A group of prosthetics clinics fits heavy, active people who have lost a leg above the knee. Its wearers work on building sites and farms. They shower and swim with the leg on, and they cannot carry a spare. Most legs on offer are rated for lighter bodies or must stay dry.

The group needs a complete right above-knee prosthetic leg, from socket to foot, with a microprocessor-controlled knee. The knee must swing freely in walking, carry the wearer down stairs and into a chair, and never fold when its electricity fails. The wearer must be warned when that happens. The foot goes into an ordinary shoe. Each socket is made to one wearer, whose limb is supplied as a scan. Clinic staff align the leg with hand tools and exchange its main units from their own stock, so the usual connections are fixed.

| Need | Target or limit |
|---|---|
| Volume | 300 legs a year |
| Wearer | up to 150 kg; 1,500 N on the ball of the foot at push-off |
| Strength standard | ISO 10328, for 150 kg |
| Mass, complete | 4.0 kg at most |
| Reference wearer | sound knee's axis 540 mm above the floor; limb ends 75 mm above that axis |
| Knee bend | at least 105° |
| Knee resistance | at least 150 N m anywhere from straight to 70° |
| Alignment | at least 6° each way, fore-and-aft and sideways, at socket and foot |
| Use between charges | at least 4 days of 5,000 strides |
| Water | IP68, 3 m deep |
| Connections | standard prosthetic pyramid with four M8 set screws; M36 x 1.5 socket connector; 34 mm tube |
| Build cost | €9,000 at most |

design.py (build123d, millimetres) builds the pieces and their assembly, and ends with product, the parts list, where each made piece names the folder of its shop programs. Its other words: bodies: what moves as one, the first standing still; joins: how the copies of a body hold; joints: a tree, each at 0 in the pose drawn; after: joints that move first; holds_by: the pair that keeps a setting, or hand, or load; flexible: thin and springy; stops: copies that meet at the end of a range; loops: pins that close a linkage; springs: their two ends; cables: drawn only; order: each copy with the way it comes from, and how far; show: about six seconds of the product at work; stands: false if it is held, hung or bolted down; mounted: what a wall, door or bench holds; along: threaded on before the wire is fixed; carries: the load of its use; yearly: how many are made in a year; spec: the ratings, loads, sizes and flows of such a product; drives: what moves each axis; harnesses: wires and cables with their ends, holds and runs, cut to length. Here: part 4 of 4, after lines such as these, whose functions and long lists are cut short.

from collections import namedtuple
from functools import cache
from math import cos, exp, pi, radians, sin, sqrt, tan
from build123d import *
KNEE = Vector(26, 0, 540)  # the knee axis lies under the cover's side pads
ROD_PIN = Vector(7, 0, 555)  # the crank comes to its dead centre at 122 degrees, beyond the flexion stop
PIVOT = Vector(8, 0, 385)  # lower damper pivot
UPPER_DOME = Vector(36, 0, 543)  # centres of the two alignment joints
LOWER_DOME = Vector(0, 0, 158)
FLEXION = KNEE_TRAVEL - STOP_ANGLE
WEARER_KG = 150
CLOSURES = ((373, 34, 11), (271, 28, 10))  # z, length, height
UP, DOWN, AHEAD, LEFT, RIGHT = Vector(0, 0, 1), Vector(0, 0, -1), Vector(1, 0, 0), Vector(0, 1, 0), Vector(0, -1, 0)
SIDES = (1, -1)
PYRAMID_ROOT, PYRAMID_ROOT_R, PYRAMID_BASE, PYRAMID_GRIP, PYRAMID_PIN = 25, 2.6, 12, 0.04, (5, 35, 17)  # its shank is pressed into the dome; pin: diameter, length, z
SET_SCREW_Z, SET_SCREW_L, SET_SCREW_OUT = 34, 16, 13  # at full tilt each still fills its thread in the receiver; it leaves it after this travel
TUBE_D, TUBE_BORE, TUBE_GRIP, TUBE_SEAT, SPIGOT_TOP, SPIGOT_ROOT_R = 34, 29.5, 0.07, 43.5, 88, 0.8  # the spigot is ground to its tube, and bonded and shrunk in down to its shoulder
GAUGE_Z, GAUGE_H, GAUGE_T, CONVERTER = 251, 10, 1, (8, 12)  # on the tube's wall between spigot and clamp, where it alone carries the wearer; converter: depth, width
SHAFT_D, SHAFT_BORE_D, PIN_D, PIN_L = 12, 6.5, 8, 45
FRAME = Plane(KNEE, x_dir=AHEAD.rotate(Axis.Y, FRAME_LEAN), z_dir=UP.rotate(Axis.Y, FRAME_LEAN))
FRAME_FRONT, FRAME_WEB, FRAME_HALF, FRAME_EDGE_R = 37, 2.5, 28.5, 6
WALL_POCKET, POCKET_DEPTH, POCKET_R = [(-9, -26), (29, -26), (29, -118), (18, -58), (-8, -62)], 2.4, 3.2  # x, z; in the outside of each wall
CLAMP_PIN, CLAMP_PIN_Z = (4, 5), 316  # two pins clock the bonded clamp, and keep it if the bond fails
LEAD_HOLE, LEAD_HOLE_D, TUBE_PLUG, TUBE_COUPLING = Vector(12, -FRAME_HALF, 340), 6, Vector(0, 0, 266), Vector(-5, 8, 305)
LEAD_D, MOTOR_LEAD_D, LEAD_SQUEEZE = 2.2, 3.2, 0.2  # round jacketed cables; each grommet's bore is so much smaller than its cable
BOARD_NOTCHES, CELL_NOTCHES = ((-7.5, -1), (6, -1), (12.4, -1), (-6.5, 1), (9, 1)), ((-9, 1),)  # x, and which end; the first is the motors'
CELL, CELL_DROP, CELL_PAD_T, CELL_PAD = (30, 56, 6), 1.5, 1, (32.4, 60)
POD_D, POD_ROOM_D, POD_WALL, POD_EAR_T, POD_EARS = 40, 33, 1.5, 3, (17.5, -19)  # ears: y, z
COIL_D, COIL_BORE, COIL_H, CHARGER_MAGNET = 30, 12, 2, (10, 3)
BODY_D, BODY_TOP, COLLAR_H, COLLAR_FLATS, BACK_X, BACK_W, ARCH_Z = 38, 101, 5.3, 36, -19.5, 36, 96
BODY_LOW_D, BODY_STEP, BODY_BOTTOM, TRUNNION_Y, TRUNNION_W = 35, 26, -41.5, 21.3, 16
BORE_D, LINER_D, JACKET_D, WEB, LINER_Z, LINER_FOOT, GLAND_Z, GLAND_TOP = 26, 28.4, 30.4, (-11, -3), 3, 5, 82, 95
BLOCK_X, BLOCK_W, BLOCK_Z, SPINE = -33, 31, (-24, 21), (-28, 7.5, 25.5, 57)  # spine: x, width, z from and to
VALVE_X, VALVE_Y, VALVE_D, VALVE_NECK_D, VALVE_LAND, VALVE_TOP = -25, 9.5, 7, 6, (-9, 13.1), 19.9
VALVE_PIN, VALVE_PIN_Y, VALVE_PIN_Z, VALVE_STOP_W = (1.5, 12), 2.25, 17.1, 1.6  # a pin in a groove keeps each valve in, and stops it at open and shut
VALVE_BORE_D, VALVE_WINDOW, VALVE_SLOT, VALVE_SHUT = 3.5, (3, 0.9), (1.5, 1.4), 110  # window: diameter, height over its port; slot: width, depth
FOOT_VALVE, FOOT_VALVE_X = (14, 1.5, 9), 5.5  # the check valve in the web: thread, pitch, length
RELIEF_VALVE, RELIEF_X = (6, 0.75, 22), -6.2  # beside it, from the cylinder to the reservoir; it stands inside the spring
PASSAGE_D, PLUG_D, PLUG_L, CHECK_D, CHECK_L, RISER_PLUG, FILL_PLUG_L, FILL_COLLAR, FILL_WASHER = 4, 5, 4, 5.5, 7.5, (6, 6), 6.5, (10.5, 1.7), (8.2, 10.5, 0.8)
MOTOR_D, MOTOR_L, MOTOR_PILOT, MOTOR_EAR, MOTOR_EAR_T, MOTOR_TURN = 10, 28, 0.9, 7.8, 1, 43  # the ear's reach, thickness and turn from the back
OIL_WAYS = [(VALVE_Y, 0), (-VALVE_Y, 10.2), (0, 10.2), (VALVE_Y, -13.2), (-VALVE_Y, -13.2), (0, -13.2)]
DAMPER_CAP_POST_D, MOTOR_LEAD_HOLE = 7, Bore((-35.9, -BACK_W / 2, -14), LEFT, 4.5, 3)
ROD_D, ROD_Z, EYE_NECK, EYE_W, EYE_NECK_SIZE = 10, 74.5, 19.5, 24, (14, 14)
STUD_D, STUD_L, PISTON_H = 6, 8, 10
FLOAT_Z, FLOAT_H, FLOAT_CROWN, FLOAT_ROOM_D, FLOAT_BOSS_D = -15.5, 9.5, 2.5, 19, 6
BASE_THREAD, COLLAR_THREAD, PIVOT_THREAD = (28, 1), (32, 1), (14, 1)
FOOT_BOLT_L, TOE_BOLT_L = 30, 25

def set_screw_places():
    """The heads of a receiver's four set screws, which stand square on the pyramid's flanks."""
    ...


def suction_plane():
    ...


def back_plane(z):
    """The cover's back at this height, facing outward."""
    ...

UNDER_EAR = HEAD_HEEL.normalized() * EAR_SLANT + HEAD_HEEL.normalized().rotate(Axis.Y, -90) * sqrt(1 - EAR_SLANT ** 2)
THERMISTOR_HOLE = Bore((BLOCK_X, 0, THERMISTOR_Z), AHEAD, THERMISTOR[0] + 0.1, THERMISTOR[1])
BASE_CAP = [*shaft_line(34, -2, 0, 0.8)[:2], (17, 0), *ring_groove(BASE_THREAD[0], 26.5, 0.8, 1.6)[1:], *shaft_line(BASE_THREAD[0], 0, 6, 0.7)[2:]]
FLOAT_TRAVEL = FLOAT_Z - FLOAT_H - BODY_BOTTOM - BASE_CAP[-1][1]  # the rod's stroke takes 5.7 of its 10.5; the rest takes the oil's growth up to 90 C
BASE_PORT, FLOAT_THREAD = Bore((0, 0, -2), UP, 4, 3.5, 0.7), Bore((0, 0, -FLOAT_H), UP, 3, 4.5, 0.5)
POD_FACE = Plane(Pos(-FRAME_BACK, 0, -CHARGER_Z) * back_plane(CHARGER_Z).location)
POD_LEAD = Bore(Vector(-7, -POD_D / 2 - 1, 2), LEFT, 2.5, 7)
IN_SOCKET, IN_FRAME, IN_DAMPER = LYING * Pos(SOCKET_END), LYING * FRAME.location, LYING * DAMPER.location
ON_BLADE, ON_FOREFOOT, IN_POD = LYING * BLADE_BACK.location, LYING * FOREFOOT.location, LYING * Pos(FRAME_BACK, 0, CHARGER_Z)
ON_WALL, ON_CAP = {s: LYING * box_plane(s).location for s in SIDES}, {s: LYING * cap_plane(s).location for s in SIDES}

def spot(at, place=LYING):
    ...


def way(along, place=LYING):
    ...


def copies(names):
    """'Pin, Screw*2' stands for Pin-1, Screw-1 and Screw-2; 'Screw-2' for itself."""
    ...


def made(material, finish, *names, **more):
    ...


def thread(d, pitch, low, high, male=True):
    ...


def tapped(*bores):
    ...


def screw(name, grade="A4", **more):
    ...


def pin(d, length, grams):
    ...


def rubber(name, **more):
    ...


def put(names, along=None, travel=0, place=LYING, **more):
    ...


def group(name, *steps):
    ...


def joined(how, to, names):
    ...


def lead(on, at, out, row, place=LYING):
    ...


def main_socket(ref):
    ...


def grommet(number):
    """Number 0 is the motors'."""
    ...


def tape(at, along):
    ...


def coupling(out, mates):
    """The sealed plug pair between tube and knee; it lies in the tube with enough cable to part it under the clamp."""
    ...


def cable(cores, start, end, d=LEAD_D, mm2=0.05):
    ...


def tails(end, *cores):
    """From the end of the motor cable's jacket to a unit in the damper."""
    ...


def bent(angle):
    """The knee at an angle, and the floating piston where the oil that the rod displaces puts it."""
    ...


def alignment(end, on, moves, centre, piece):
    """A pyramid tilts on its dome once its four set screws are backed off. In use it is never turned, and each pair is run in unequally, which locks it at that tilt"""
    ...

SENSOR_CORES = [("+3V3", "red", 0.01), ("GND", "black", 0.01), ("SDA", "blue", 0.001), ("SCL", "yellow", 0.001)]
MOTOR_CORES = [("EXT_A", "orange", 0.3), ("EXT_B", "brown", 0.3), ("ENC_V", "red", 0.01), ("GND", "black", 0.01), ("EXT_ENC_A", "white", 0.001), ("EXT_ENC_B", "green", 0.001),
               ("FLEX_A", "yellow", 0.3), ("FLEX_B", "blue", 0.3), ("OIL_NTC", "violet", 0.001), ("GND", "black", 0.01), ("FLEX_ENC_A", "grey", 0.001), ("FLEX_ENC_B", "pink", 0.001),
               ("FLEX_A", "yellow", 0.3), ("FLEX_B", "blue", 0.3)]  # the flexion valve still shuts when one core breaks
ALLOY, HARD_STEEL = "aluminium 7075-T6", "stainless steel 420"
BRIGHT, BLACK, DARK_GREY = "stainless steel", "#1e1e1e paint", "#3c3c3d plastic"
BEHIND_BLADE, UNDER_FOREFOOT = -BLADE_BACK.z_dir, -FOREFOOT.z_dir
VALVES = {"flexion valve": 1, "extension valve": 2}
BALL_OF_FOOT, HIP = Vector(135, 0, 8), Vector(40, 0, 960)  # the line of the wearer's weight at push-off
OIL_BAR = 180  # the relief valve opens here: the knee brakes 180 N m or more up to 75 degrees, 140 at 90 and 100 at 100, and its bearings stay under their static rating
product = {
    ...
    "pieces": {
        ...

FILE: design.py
        **made(ALLOY, "aluminium", "Base cap", threads=[thread(*BASE_THREAD, 1.6, BASE_CAP[-1][1]), *tapped(BASE_PORT)]),
        **made(ALLOY, "aluminium", "Piston", threads=[thread(STUD_D, 1, -PISTON_H - 2, 0, False)]),
        **made(ALLOY, "aluminium", "Gland", "Floating piston", "Tube clamp", "Magnet holder", "Flexion stop"),
        **made(ALLOY, BRIGHT, "Tube"),
        **made(ALLOY, "#2a2a2b paint", "Heel spring", "Ankle shim", "Toe shim"),
        **made("spring steel", "steel", "Extension spring"),
        **made("stainless steel 304", BRIGHT, "Reservoir spring"),
        **made("rubber NBR", "black rubber", "Extension bumper", "Heel wedge"),
        **made("rubber NBR", "black rubber", "Cell pad"),
        **made("foam", "black rubber", "Damper gasket"),  # closed-cell NBR, which bears oil
        **made("foam", "black rubber", "Housing gasket", "Cap gasket"),  # closed-cell EPDM
        **made("PA12", "black plastic", "Bearing cap", "Sensor cap", "Cell housing", "Board housing", "Side guard"),
        **made("PA12", DARK_GREY, "Charging pod"),
        **made("PA12", "#d6d6d6 plastic", "Upper closure", "Lower closure"),
        **made("rubber EPDM", DARK_GREY, "Cover"),
        **made("rubber NR", "#e3b48c plastic", "Foot shell"),
        **made("FR4", "green plastic", "Main board", "Angle board"),
        # Every thread is set with medium threadlocker, and those that hold oil with thread sealant
        "Anchor screw": screw("ISO7380 M5x20"),
        "Anchor clamp screw": screw("ISO4762 M5x14"),
        "Upper set screw": screw(f"ISO4026 M8x{SET_SCREW_L}"),
        "Lower set screw": screw(f"ISO4026 M8x{SET_SCREW_L}"),
        "Fill plug": {"bought": "collared screw plug, fine thread 8 x 1, 6.5 long, collar 10.5", "threads": [thread(8, 1, -FILL_PLUG_L, 0)], "material": "steel", "grams": 3},
        "Fill plug washer": {"bought": "soft copper sealing washer 8.2 x 10.5 x 0.8", "material": "copper", "finish": "copper", "grams": 0.24},
        "Port screw": screw("self-sealing button head screw 4 x 5 with captive O-ring,", grams=0.9, threads=[thread(4, 0.7, -5, 0)]),
        "Shaft screw": screw("ISO4026 M5x8"),
        "Motor screw": screw("ISO4762 M2x5"),
        "Anchor spacer": {"bought": "round spacer sleeve 5.3 x 8 x 7.5", "material": "stainless steel", "finish": BRIGHT, "grams": 1.7},
        "Pyramid pin": pin(*PYRAMID_PIN[:2], 5.3),
        "Clamp pin": pin(*CLAMP_PIN, 0.5),
        "Valve stop pin": pin(*VALVE_PIN, 0.16),
        "Stop screw": screw("ISO7380 M3x12"),
        "Bearing cap screw": screw("ISO4762 M2.5x10"),
        "Upper cap screw": screw("ISO4762 M2.5x8"),  # this and the next are self-sealing, with an O-ring under the head
        "Lower cap screw": screw("ISO4762 M2.5x12"),
        "Board screw": screw("ISO4762 M2x4"),
        "Housing screw": screw("ISO7380 M2.5x12"),
        "Pod screw": screw("ISO7380 M3x8"),
        "Tube clamp screw": screw("ISO4762 M5x16", "A4-80"),  # tightened to 7 N m
        "Foot bolt": screw(f"ISO4017 M8x{FOOT_BOLT_L}"),
        "Foot washer": screw("ISO7089 M8"),
        "Midfoot bolt": screw(f"ISO7380 M6x{TOE_BOLT_L}"),
        "Rod pin": pin(PIN_D, PIN_L, 17.6),
        "Rod pin screw": screw("ISO4026 M4x6"),
        "Angle magnet": {"bought": "diametrically magnetised NdFeB disc 6 x 2, nickel plated", "material": "steel", "finish": "chrome", "grams": 0.42},
        "Charger magnet": {"bought": "MAGNET 10x3"},
        "Knee seal": rubber("ORING 20x2"),
        "Gland ring": rubber("ORING 27x2"),
        "Piston ring": rubber("ORING 22.5x2"),
        "Valve ring": rubber("ORING 4.2x1"),
        "Tube ring": rubber("ORING 32x1.5"),
        "Base ring": rubber("ORING 28x1.5"),
        "Piston seal": rubber("double-acting hydraulic piston seal 26 x 21.1 x 2.2, PTFE glide ring on an NBR energiser, 400 bar", grams=0.7),
        "Guide band": {"bought": "split piston guide band 26 x 23 x 2.5, cut from a roll of bronze-filled PTFE", "material": "PTFE", "finish": "bronze", "grams": 0.8, "flexible": True},
        "Rod wiper": rubber("metal-cased rod wiper 10 x 16 x 3", grams=0.9),
        "Rod seal": rubber("hydraulic rod seal 10 x 18 x 5, polyurethane u-cup, 400 bar", grams=0.84),
        "Grommet": rubber("slide-in sealing grommet for a 2.2 mm cable and a 2 mm wall", grams=0.12),
        "Motor grommet": rubber("slide-in sealing grommet for a 3.2 mm cable and a 2 mm wall", grams=0.1),
        "Outlet grommet": rubber("square sealing grommet for a 2.2 mm cable", grams=0.05),
        "Lead bush": rubber("rubber cable sleeve 4 x 6", grams=0.12),
        "Tube grommet": rubber("cable entry plug for a 29.5 mm bore", grams=5),
        "Sound vent": {"bought": "acoustic vent membrane on a self-adhesive polyester ring, 8 mm, IP68", "material": "PET", "finish": "black plastic", "grams": 0.02},
        "Cap grommet": rubber("sealing grommet for a 3.2 mm cable and a 4.5 mm hole", grams=0.06),
        "Needle bearing cup": {"bought": "drawn cup needle bearing HK1210, 12 x 16 x 10", "material": "steel", "grams": 2.53},
        "Needle bearing needles": {"bought": "drawn cup needle bearing HK1210, 12 x 16 x 10", "material": "steel", "grams": 2.07},
        "Thrust washer": {"bought": "polymer thrust washer 12.2 x 18 x 1.1", "material": "acetal (POM)", "finish": "black plastic", "grams": 0.21},
        "Pivot bush": {"bought": "flanged composite bush 8 x 10 x 5.5, flange 15", "material": "bronze", "finish": "bronze", "grams": 1.9},
        "Rod bush": {"bought": "wrapped composite bush 10 x 12 x 10", "material": "bronze", "finish": "bronze", "grams": 2.6},
        "Eye bush": {"bought": "flanged composite bush 8 x 10 x 12, flange 15", "material": "bronze", "finish": "bronze", "grams": 3.3},
        "Check valve": {"bought": "press-in hydraulic check valve insert 5.5 x 7.5, 0.07 bar cracking, 280 bar", "material": "stainless steel", "grams": 0.7},
        "Web check valve": {"bought": "screw-in hydraulic check valve, fine thread 14 x 1.5, 9 long, 20 l/min, 0.2 bar cracking, 700 bar", "material": "steel", "grams": 6,
                            "threads": [thread(*FOOT_VALVE[:2], 0, FOOT_VALVE[2])]},
        "Relief valve": {"bought": "screw-in miniature hydraulic relief valve, fine thread 6 x 0.75, 22 long, set to 180 bar, 3 l/min", "material": "stainless steel", "grams": 2.8,
                         "threads": [thread(*RELIEF_VALVE[:2], 0, WEB[1] - WEB[0])]},
        "Expander plug": {"bought": "expander sealing plug 5 x 4, 350 bar", "material": "stainless steel", "grams": 0.55},
        "Riser plug": {"bought": "expander sealing plug 6 x 6, 350 bar", "material": "stainless steel", "grams": 1.1},
        "Oil thermistor": {"bought": "NTC thermistor 10k, epoxy bead 2.4 x 4, with leads", "material": "epoxy", "finish": "black plastic", "grams": 0.04},
        "Valve motor": {"bought": "10 mm planetary gear motor 3 V 0.3 A, 64:1, with Hall encoder and mounting flange", "material": "steel", "grams": 9.5},
        "Valve motor shaft": {"bought": "10 mm planetary gear motor 3 V 0.3 A, 64:1, with Hall encoder and mounting flange", "material": "steel", "grams": 0.5},
        "Cell": {"bought": "lithium polymer cell 603056, 3.7 V 1100 mAh, with protection circuit and thermistor", "finish": "aluminium", "grams": 21},
        "Charging coil": {"bought": "Qi wireless charging receiver coil 30 x 2 on ferrite, potted, 14 uH, 5 V 1 W", "finish": "copper", "grams": 6},
        "Load sensor": {"bought": "bond-in strain gauge foil for a 29.5 mm bore, full bridges for force and moment, matched to aluminium, potted with pulsed I2C converter, 3 V 1.5 mA",
                        "material": "epoxy", "finish": "black plastic", "grams": 2.5},
        "Suction valve": {"bought": "prosthetic socket expulsion valve, 18 mm", "material": "PA6", "finish": "#1b1b1c plastic", "grams": 2.5},
    },
    "bodies": {
        "thigh": copies("Socket frame, Inner socket, Suction valve, Socket anchor, Anchor spacer*4, Anchor ring, Anchor screw*4, Anchor clamp screw, Socket receiver"),
        "knee head": copies("Knee head, Pyramid-1, Pyramid pin-1, Knee shaft, Shaft screw*2, Magnet holder, Angle magnet, Rod pin, Rod pin screw, Thrust washer*2, Knee seal*2, Needle bearing needles*2"),
        "shank": copies("Knee frame, Needle bearing cup*2, Extension bumper, Flexion stop, Stop screw*2, Bearing cap, Sensor cap, Angle board, Bearing cap screw*4, Pivot pin*2, Main board, "
                        "Board screw*2, Cell pad, Cell, Lead bush, Housing gasket*2, Grommet*5, Cell housing, Board housing, Housing screw*4, Charging pod, Charging coil, Charger magnet, Pod screw*2, Tube clamp, "
                        "Clamp pin*2, Motor grommet, Outlet grommet, Tube clamp screw, Cover, Upper closure, Lower closure, Cap gasket*2, Sound vent, Tube, Tube grommet, Tube ring, Tube receiver, Load sensor"),
        "foot": copies("Foot adapter, Pyramid-2, Pyramid pin-2, Front blade, Rear blade, Ankle shim, Foot washer*2, Foot bolt*2, Toe shim, Heel spring, Midfoot bolt*2, Heel wedge, Foot shell"),
        "damper": copies("Damper body, Pivot bush*2, Liner, Gland, Gland ring, Rod bush, Rod seal, Rod collar, Extension spring, Reservoir spring, Base cap, Check valve, Web check valve, Fill plug*2, "
                         "Fill plug washer*2, Rod wiper, Base ring, Port screw, Relief valve, Riser plug, Valve stop pin*2, Motor screw*2, Oil thermistor, "
                         "Expander plug*6, Valve motor*2, Damper gasket, Damper cap, Upper cap screw, Lower cap screw, Cap grommet, Side guard*2"),
        "rod": copies("Piston rod, Piston, Piston seal, Guide band, Rod eye, Eye bush*2"),
        "floating piston": copies("Floating piston, Piston ring"),
        **{name: copies(f"Valve-{k}, Valve ring-{k}, Valve motor shaft-{k}") for name, k in VALVES.items()},
        **{copy.lower(): [copy] for copy in copies("Upper set screw*4, Lower set screw*4")},
    },
    "joins": [
        *joined("glue", "Socket frame", "Inner socket, Socket anchor, Anchor ring, Anchor spacer*4"),
        *joined("glue", "Inner socket", "Suction valve"),
        *joined("press", "Knee head", "Pyramid-1, Thrust washer*2"),
        *joined("press", "Foot adapter", "Pyramid-2"),
        *joined("glue", "Knee head", "Pyramid pin-1"),  # dowel pins are set with retaining compound
        *joined("glue", "Foot adapter", "Pyramid pin-2"),
        *joined("glue", "Magnet holder", "Knee shaft, Angle magnet"),
        *joined("press", "Knee frame", "Needle bearing cup*2"),
        *joined("glue", "Knee frame", "Tube clamp, Clamp pin*2, Extension bumper, Cell pad, Lead bush"),
        *joined("glue", "Cell pad", "Cell"),
        *joined("glue", "Sensor cap", "Angle board, Outlet grommet"),
        *joined("glue", "Board housing", "Sound vent"),
        *joined("press", "Damper body", "Liner, Pivot bush*2, Check valve, Expander plug*6, Riser plug"),
        *joined("glue", "Damper body", "Valve stop pin*2, Oil thermistor"),
        *joined("press", "Rod collar", "Rod wiper"),
        *joined("press", "Gland", "Rod bush"),
        *joined("press", "Rod eye", "Eye bush*2"),  # then burnished in line to 8.02, so that they turn freely on the m6 pin
        *joined("glue", "Damper cap", "Side guard*2, Cap grommet, Damper gasket"),
        *joined("glue", "Charging pod", "Charging coil, Charger magnet"),
        *joined("snap", "Cover", "Upper closure, Lower closure"),
        *joined("clamp", "Tube", "Tube clamp"),
        *joined("press", "Tube receiver", "Tube"),  # the fit's 17 MPa keep it shut under the 12 MPa of a push-off's 170 N m
        *joined("glue", "Tube receiver", "Tube"),  # with retaining compound over all its 39 cm2
        *joined("glue", "Tube", "Load sensor"),
        *joined("glue", "Heel spring", "Heel wedge"),
        *joined("snap", "Heel spring", "Foot shell"),
    ],
    "joints": [
        *alignment("Upper", "thigh", "knee head", UPPER_DOME, "Pyramid-1"),
        {"name": "knee", "type": "hinge", "on": "knee head", "moves": "shank", "at": spot(KNEE), "axis": way(LEFT), "range": [0, FLEXION], "holds_by": "load"},  # trapped oil holds it
        *alignment("Lower", "shank", "foot", LOWER_DOME, "Pyramid-2"),
        {"name": "damper pivot", "type": "hinge", "on": "shank", "moves": "damper", "at": spot(PIVOT), "axis": way(LEFT)},
        {"name": "piston", "type": "slide", "on": "damper", "moves": "rod", "at": spot((0, 0, GLAND_Z), IN_DAMPER), "axis": way(DOWN, IN_DAMPER)},
        {"name": "reservoir", "type": "slide", "on": "damper", "moves": "floating piston", "at": spot((0, 0, FLOAT_Z), IN_DAMPER), "axis": way(DOWN, IN_DAMPER),
         "range": [0, FLOAT_TRAVEL], "holds_by": "load"},
        *({"name": name, "type": "hinge", "on": "damper", "moves": name, "at": spot((VALVE_X, SIDES[k - 1] * VALVE_Y, 0), IN_DAMPER), "axis": way(UP, IN_DAMPER), "range": [0, VALVE_SHUT]}
          for name, k in VALVES.items()),
    ],
    "loops": [{"between": ["rod", "knee head"], "at": spot(ROD_PIN), "axis": way(LEFT)}],
    "stops": [{"joint": "knee", "at": 0, "between": copies("Knee head, Extension bumper")}, {"joint": "knee", "at": FLEXION, "between": copies("Knee head, Flexion stop")},
              {"joint": "reservoir", "at": FLOAT_TRAVEL, "between": copies("Floating piston, Base cap")},
              *({"joint": name, "at": at, "between": copies(f"Valve-{k}, Valve stop pin-{k}")} for name, k in VALVES.items() for at in (0, VALVE_SHUT))],
    "springs": [
        {"copy": "Extension spring-1", "from": ["damper", spot((0, 0, WEB[1]), IN_DAMPER)], "to": ["rod", spot((0, 0, ROD_Z - PISTON_H), IN_DAMPER)]},
        {"copy": "Reservoir spring-1", "from": ["damper", spot((0, 0, BODY_BOTTOM), IN_DAMPER)], "to": ["floating piston", spot((0, 0, FLOAT_Z - FLOAT_CROWN), IN_DAMPER)]},
    ],
    # The wearer's thigh swings the knee; the controller only sets the two valves that brake it
    "drives": [{"joint": name, "by": copies(f"Valve motor-{k}, Valve motor shaft-{k}"), "rated": 0.015, "peak": 0.033, "speed": 1100} for name, k in VALVES.items()],
    # Rails. VBAT: the 3.7 V cell behind its protection and a 1 A fuse, 0.65 A at most; Qi receiver U5 charges it with 0.2 A from the coil. +3V3: regulator U6 from VBAT, 8 mA on average.
    # Valve motors (0.3 A each): bridges U4 and U7 on VBAT; they, their encoders and the oil thermistor hang on "Valve motors". Knee angle and load sensor: the controller's I2C bus, each on its lead.
    # The controller feeds the encoders only while their motors run: a day of 5000 strides takes about 200 mAh, so a charge lasts five days.
    # It homes each valve against its stop pin at every start, and anew whenever the valve opens fully. It comes to each stance setting from the open side, so that the gears' backlash drops out,
    # and trims it by the knee's measured speed. It corrects for the oil's temperature, and warns from 70 C.
    # There is no stop button, brake or fan. Before the cell is empty, or when fuse, protection or cell lead open, the controller turns the flexion valve to its safe, stiff setting and sounds the beeper:
    # the reserve capacitor C21 then feeds VBAT, and has 0.6 J to give for the 0.1 J that this takes.
    "harnesses": [
        {"name": "Valve motors", "after": "Damper gasket-1",  # led through the cap's grommet and joined to the tails while the cap is off
         "ends": {"main": main_socket("J2"), "jacket": {"on": "Damper cap-1", "by": "strip", "at": spot(Vector(MOTOR_LEAD_HOLE.at) + LEFT * 6, IN_DAMPER), "along": way(LEFT)},
                  "oil": lead("Oil thermistor-1", THERMISTOR_HOLE.at, (-1, 0, -1), LEFT, IN_DAMPER),
                  **{name: lead(f"Valve motor-{k + 1}", (VALVE_X - MOTOR_D / 2, SIDES[k] * VALVE_Y, 37), (-1, 0, -2), LEFT, IN_DAMPER) for k, name in enumerate(("flex", "ext"))}},
         "holds": {"housing": grommet(0), "cap": {"by": "Cap grommet-1", "at": spot(MOTOR_LEAD_HOLE.at, IN_DAMPER), "along": way(LEFT)},
                   "fork": {"at": spot((BLOCK_X - 1.8, 0, 0), IN_DAMPER), "along": way(UP, IN_DAMPER)}},
         "runs": [["main", 13, "housing", 63, spot((-8, -34, 368)), "cap", 6, "jacket"], ["jacket", 21, "fork", 42, "flex"], ["fork", 42, "ext"], ["fork", 19, "oil"]],
         "cables": [cable(MOTOR_CORES, "main", "jacket", MOTOR_LEAD_D, 0.03)],
         "wires": [*tails("ext", 1, 2, 3, 4, 5, 6), *tails("flex", 7, 8, 3, 10, 11, 12, 13, 14), *tails("oil", 9, 10)]},
        {"name": "Load sensor", "after": "Load sensor-1",
         "ends": {"plug": coupling(UP, "Tube lead.plug"), "gauge": lead("Load sensor-1", (TUBE_BORE / 2 - CONVERTER[0], 0, GAUGE_Z + GAUGE_H / 4), (-1, 0, 1), LEFT)},
         "holds": {"bore": {"by": "Tube grommet-1", "at": spot(TUBE_PLUG), "along": way(UP)}},
         "runs": [["plug", 97, spot((2, 2, 337)), spot((9, -4, 321)), "bore", 15, "gauge"]],
         "cables": [cable(SENSOR_CORES, "plug", "gauge")]},
        {"name": "Tube lead", "after": "Lead bush-1",  # its bare end is led up through clamp and bush; its plug hangs under the clamp, and is mated before the tube goes in
         "ends": {"main": main_socket("J4"), "plug": coupling(DOWN, "Load sensor.plug")},
         "holds": {"housing": grommet(2), "wall": tape((22, -FRAME_HALF - 1.2, 368), UP), "bush": {"by": "Lead bush-1", "at": spot(LEAD_HOLE + LEFT * 5.5), "along": way(LEFT)}},
         "runs": [["main", 13, "housing", 31, "wall", 37, "bush", 111, spot((0, -10, 325)), spot((-5, -10, 282)), spot((-5, -1, 271)), "plug"]],
         "cables": [cable(SENSOR_CORES, "main", "plug")]},
        {"name": "Charging coil", "after": "Charging coil-1",  # led out of the pod while that is open
         "ends": {"main": main_socket("J3"), "coil": lead("Charging coil-1", (9, 0, -POD_WALL - COIL_H), (-2, 0, -1), LEFT, IN_POD * POD_FACE.location)},
         "holds": {"housing": grommet(1), "wall": tape((12, -FRAME_HALF - 1.2, 366), (1, 0, 2))},
         "runs": [["main", 13, "housing", 33, "wall", 92, spot((-18, -29, 331)), spot(POD_LEAD.at, IN_POD), spot(POD_LEAD.at + LEFT * 5, IN_POD), "coil"]],
         "cables": [cable([("COIL", "white", 0.4), ("AC2", "black", 0.4)], "main", "coil")]},
        {"name": "Knee angle", "after": "Angle board-1",  # plugged into its board before that is glued into the cap
         "ends": {"main": main_socket("J5"), "angle": {"board": "Angle board-1", "ref": "J1"}},
         "holds": {"housing": grommet(3)},
         "runs": [["main", 13, "housing", 59, "angle"]],
         "cables": [cable(SENSOR_CORES, "main", "angle")]},
        {"name": "Cell", "after": "Grommet-5",
         "ends": {"main": main_socket("J1"), "cell": lead("Cell-1", (CELL_NOTCHES[0][0], CELL[1] / 2 - CELL_DROP, CELL_PAD_T + CELL[2] / 2 - POCKET_DEPTH), LEFT, AHEAD, ON_WALL[1])},
         "holds": {"housing": grommet(4), "front": tape(FRAME.from_local_coords((FRAME_FRONT + 1.2, 0, -26)), LEFT), "left": grommet(5)},
         "runs": [["main", 13, "housing", 88, spot((44, -31, 506)), "front", 88, spot((44, 31, 506)), "left", 14, "cell"]],
         "cables": [cable([("CELL", "red", 0.65), ("NTC", "white", 0.001), ("GND", "black", 0.65)], "main", "cell", mm2=0.08)]},
    ],
    "order": [
        group("foot", put("Foot adapter"), put("Pyramid-2", UP, 20), put("Pyramid pin-2", -AHEAD, 40),
              put("Front blade", BEHIND_BLADE, 20), put("Ankle shim", BEHIND_BLADE, 10), put("Toe shim", UNDER_FOREFOOT, 10),
              put("Rear blade", BEHIND_BLADE + UNDER_FOREFOOT, 40), put("Foot washer*2", BEHIND_BLADE, 10), put("Foot bolt*2", BEHIND_BLADE, 30), put("Heel wedge", DOWN, 50),
              put("Heel spring", DOWN, 30), put("Midfoot bolt*2", UNDER_FOREFOOT, 25), put("Foot shell", DOWN, 150)),
        group("tube", put("Tube"), put("Tube grommet", DOWN, 70), put("Load sensor", DOWN, 60), put("Tube ring", DOWN, 10), put("Tube receiver", DOWN, 45)),
        group("piston", put("Piston rod"), put("Piston", DOWN, 15, IN_DAMPER), put("Piston seal", DOWN, 15, IN_DAMPER), put("Guide band", UP, 95, IN_DAMPER)),
        group("gland", put("Gland"), put("Rod bush", DOWN, 15, IN_DAMPER), put("Gland ring", DOWN, 15, IN_DAMPER), put("Rod seal", UP, 10, IN_DAMPER)),
        group("eye", put("Rod eye"), put("Eye bush-1", LEFT, 15), put("Eye bush-2", RIGHT, 15)),
        group("float", put("Floating piston"), put("Piston ring", UP, 10, IN_DAMPER)),
        *(group(name, put(f"Valve-{k}"), put(f"Valve ring-{k}", UP, 10, IN_DAMPER)) for name, k in VALVES.items()),
        group("cap", put("Damper cap"), put("Side guard-1", LEFT, 10), put("Side guard-2, Cap grommet", RIGHT, 10)),

        group("damper", put("Damper body"), put("Liner", UP, 110, IN_DAMPER),  # out of liquid nitrogen, into the bare body at 100 C
              put("Pivot bush-1", LEFT, 10), put("Pivot bush-2", RIGHT, 10), put("Expander plug*6", -AHEAD, 10, IN_DAMPER), put("Check valve", DOWN, 50, IN_DAMPER), put("Riser plug", DOWN, 50, IN_DAMPER),
              # These fits bulge the valve bores, which are now lapped back to size and flushed; only then is each valve ground to its bore
              *(put(names, DOWN, 50, IN_DAMPER) for names in ("Web check valve, Relief valve", "@float", "Reservoir spring", "Base ring", "Base cap", "@flexion valve", "@extension valve")),
              put("Valve stop pin*2, Oil thermistor", -AHEAD, 15, IN_DAMPER),
              *(put(names, UP, 110, IN_DAMPER) for names in ("Extension spring", "@piston", "@gland", "Rod collar", "Rod wiper", "@eye")),
              put("Fill plug washer*2", DOWN, 10, IN_DAMPER), put("Fill plug*2, Port screw", DOWN, 10, IN_DAMPER),  # after 50 ml of oil are drawn in under vacuum
              *(put(f"Valve motor-{k}, Valve motor shaft-{k}", UP, 90, IN_DAMPER) for k in VALVES.values()), put("Motor screw*2", UP, 40, IN_DAMPER),
              *(put(names, -AHEAD, 25, IN_DAMPER) for names in ("Damper gasket", "@cap", "Upper cap screw, Lower cap screw"))),
        group("head", put("Knee head"), put("Pyramid-1", UP, 20), put("Pyramid pin-1", -AHEAD, 60), put("Thrust washer-1, Knee seal-1", LEFT, 5), put("Thrust washer-2, Knee seal-2", RIGHT, 5)),
        group("sensor", put("Angle board"), put("Sensor cap", RIGHT, 10), put("Outlet grommet", LEFT, 10)),
        group("pod", put("Charging pod"), put("Charging coil, Charger magnet", -POD_FACE.z_dir, 25)),
        group("knee", put("Knee frame"), put("Tube clamp", DOWN, 40), put("Clamp pin-1", LEFT, 10), put("Clamp pin-2", RIGHT, 10), put("Lead bush", RIGHT, 10),
              put("@tube", DOWN, 60), put("Tube clamp screw", RIGHT, 30),
              put("Needle bearing cup-1, Needle bearing needles-1", LEFT, 15), put("Needle bearing cup-2, Needle bearing needles-2", RIGHT, 15),
              put("Extension bumper", UP, 25, IN_FRAME), put("Flexion stop", -AHEAD, 50, IN_FRAME), put("Stop screw*2", -AHEAD, 50, IN_FRAME),
              put("@head", UP, 45, IN_FRAME), put("Knee shaft", RIGHT, 75), put("Shaft screw*2", UNDER_EAR, 30), put("Magnet holder", RIGHT, 10), put("Angle magnet", RIGHT, 10),
              put("@damper", -AHEAD, 70, IN_FRAME), put("Pivot pin-1", LEFT, 15), put("Pivot pin-2", RIGHT, 15), put("Rod pin", LEFT, 60), put("Rod pin screw", UNDER_EAR, 12),
              put("Cap gasket-1", LEFT, 5), put("Cap gasket-2", RIGHT, 5),
              put("Bearing cap", LEFT, 10), put("Bearing cap screw-1, Bearing cap screw-2", LEFT, 15), put("@sensor", RIGHT, 10), put("Bearing cap screw-3, Bearing cap screw-4", RIGHT, 15),
              put("@pod", -AHEAD, 15), put("Pod screw*2", -AHEAD, 30),
              put("Main board", RIGHT, 10), put("Board screw*2", RIGHT, 15), put("Cell pad", LEFT, 10), put("Cell", LEFT, 10),
              put("Housing gasket-1", LEFT, 12), put("Housing gasket-2", RIGHT, 12),
              put("Motor grommet, Grommet*4", RIGHT, 12), put("Grommet-5", LEFT, 12), put("Cell housing", LEFT, 15), put("Housing screw-1, Housing screw-2", LEFT, 15),
              put("Board housing", RIGHT, 15), put("Housing screw-3, Housing screw-4", RIGHT, 15), put("Sound vent", RIGHT, 5)),
        put("Socket frame"), put("Socket anchor", DOWN, 20), put("Anchor spacer*4", UP, 360), put("Anchor ring", UP, 360), put("Anchor screw*4", UP, 360),
        put("Inner socket", UP, 360), put("Suction valve", -suction_plane().z_dir, 15),
        put("Socket receiver", DOWN, 20), put("Anchor clamp screw", -AHEAD, 40), put("@knee", DOWN, 40),
        *(put(f"Upper set screw-{k + 1}", Plane(place).z_dir, SET_SCREW_L + 1) for k, place in enumerate(set_screw_places())),
        put("@foot", DOWN, 30),
        *(put(f"Lower set screw-{k + 1}", Plane(place).z_dir, SET_SCREW_L + 1) for k, place in enumerate(set_screw_places())),
        put("Cover", AHEAD, 140), *(put(name, back_plane(z).z_dir, 10) for name, (z, *_) in zip(("Upper closure", "Lower closure"), CLOSURES)),
    ],
    "show": [
        {"move": {"flexion valve": 95}, "seconds": 0.3}, {"move": bent(15), "seconds": 0.5}, {"move": {**bent(0), "flexion valve": 0}, "seconds": 0.5},
        {"move": bent(65), "seconds": 0.8}, {"move": {**bent(0), "extension valve": 55}, "seconds": 0.8}, {"move": {"flexion valve": 85, "extension valve": 0}, "seconds": 0.3},
        {"move": bent(110), "seconds": 1.6}, {"move": {**bent(0), "flexion valve": 0}, "seconds": 1.3},
    ],
    "stands": False,
    "mounted": copies("Socket frame, Inner socket"),  # held on the wearer's limb by suction
    "carries": [{"on": ["Heel spring-1"], "newtons": 10 * WEARER_KG, "way": way(UP)}],
    "spec": {
        "grams": 4000,
        "volts": 3.7, "ip": 68,
        "loads": [
            {"on": "Heel spring-1", "newtons": 10 * WEARER_KG, "at": spot(BALL_OF_FOOT), "way": way((HIP - BALL_OF_FOOT).normalized())},
            *({"in": copy, "bar": OIL_BAR} for copy in copies("Damper body, Liner")),
            *({"in": copy, "bar": 0.3} for copy in copies("Cell housing, Board housing, Bearing cap, Sensor cap, Damper cap, Knee frame, Tube receiver")),  # 3 m of water, from outside
        ],
        "flows": [{"of": "hydraulic oil", "bar": OIL_BAR, "bore": 2, "open": {name: 0}, "shut": {name: VALVE_SHUT},
                   "in": spot((BACK_X + 2, *OIL_WAYS[k - 1]), IN_DAMPER), "out": spot((BACK_X + 2, *OIL_WAYS[k + 2]), IN_DAMPER)} for name, k in VALVES.items()],
    },
}
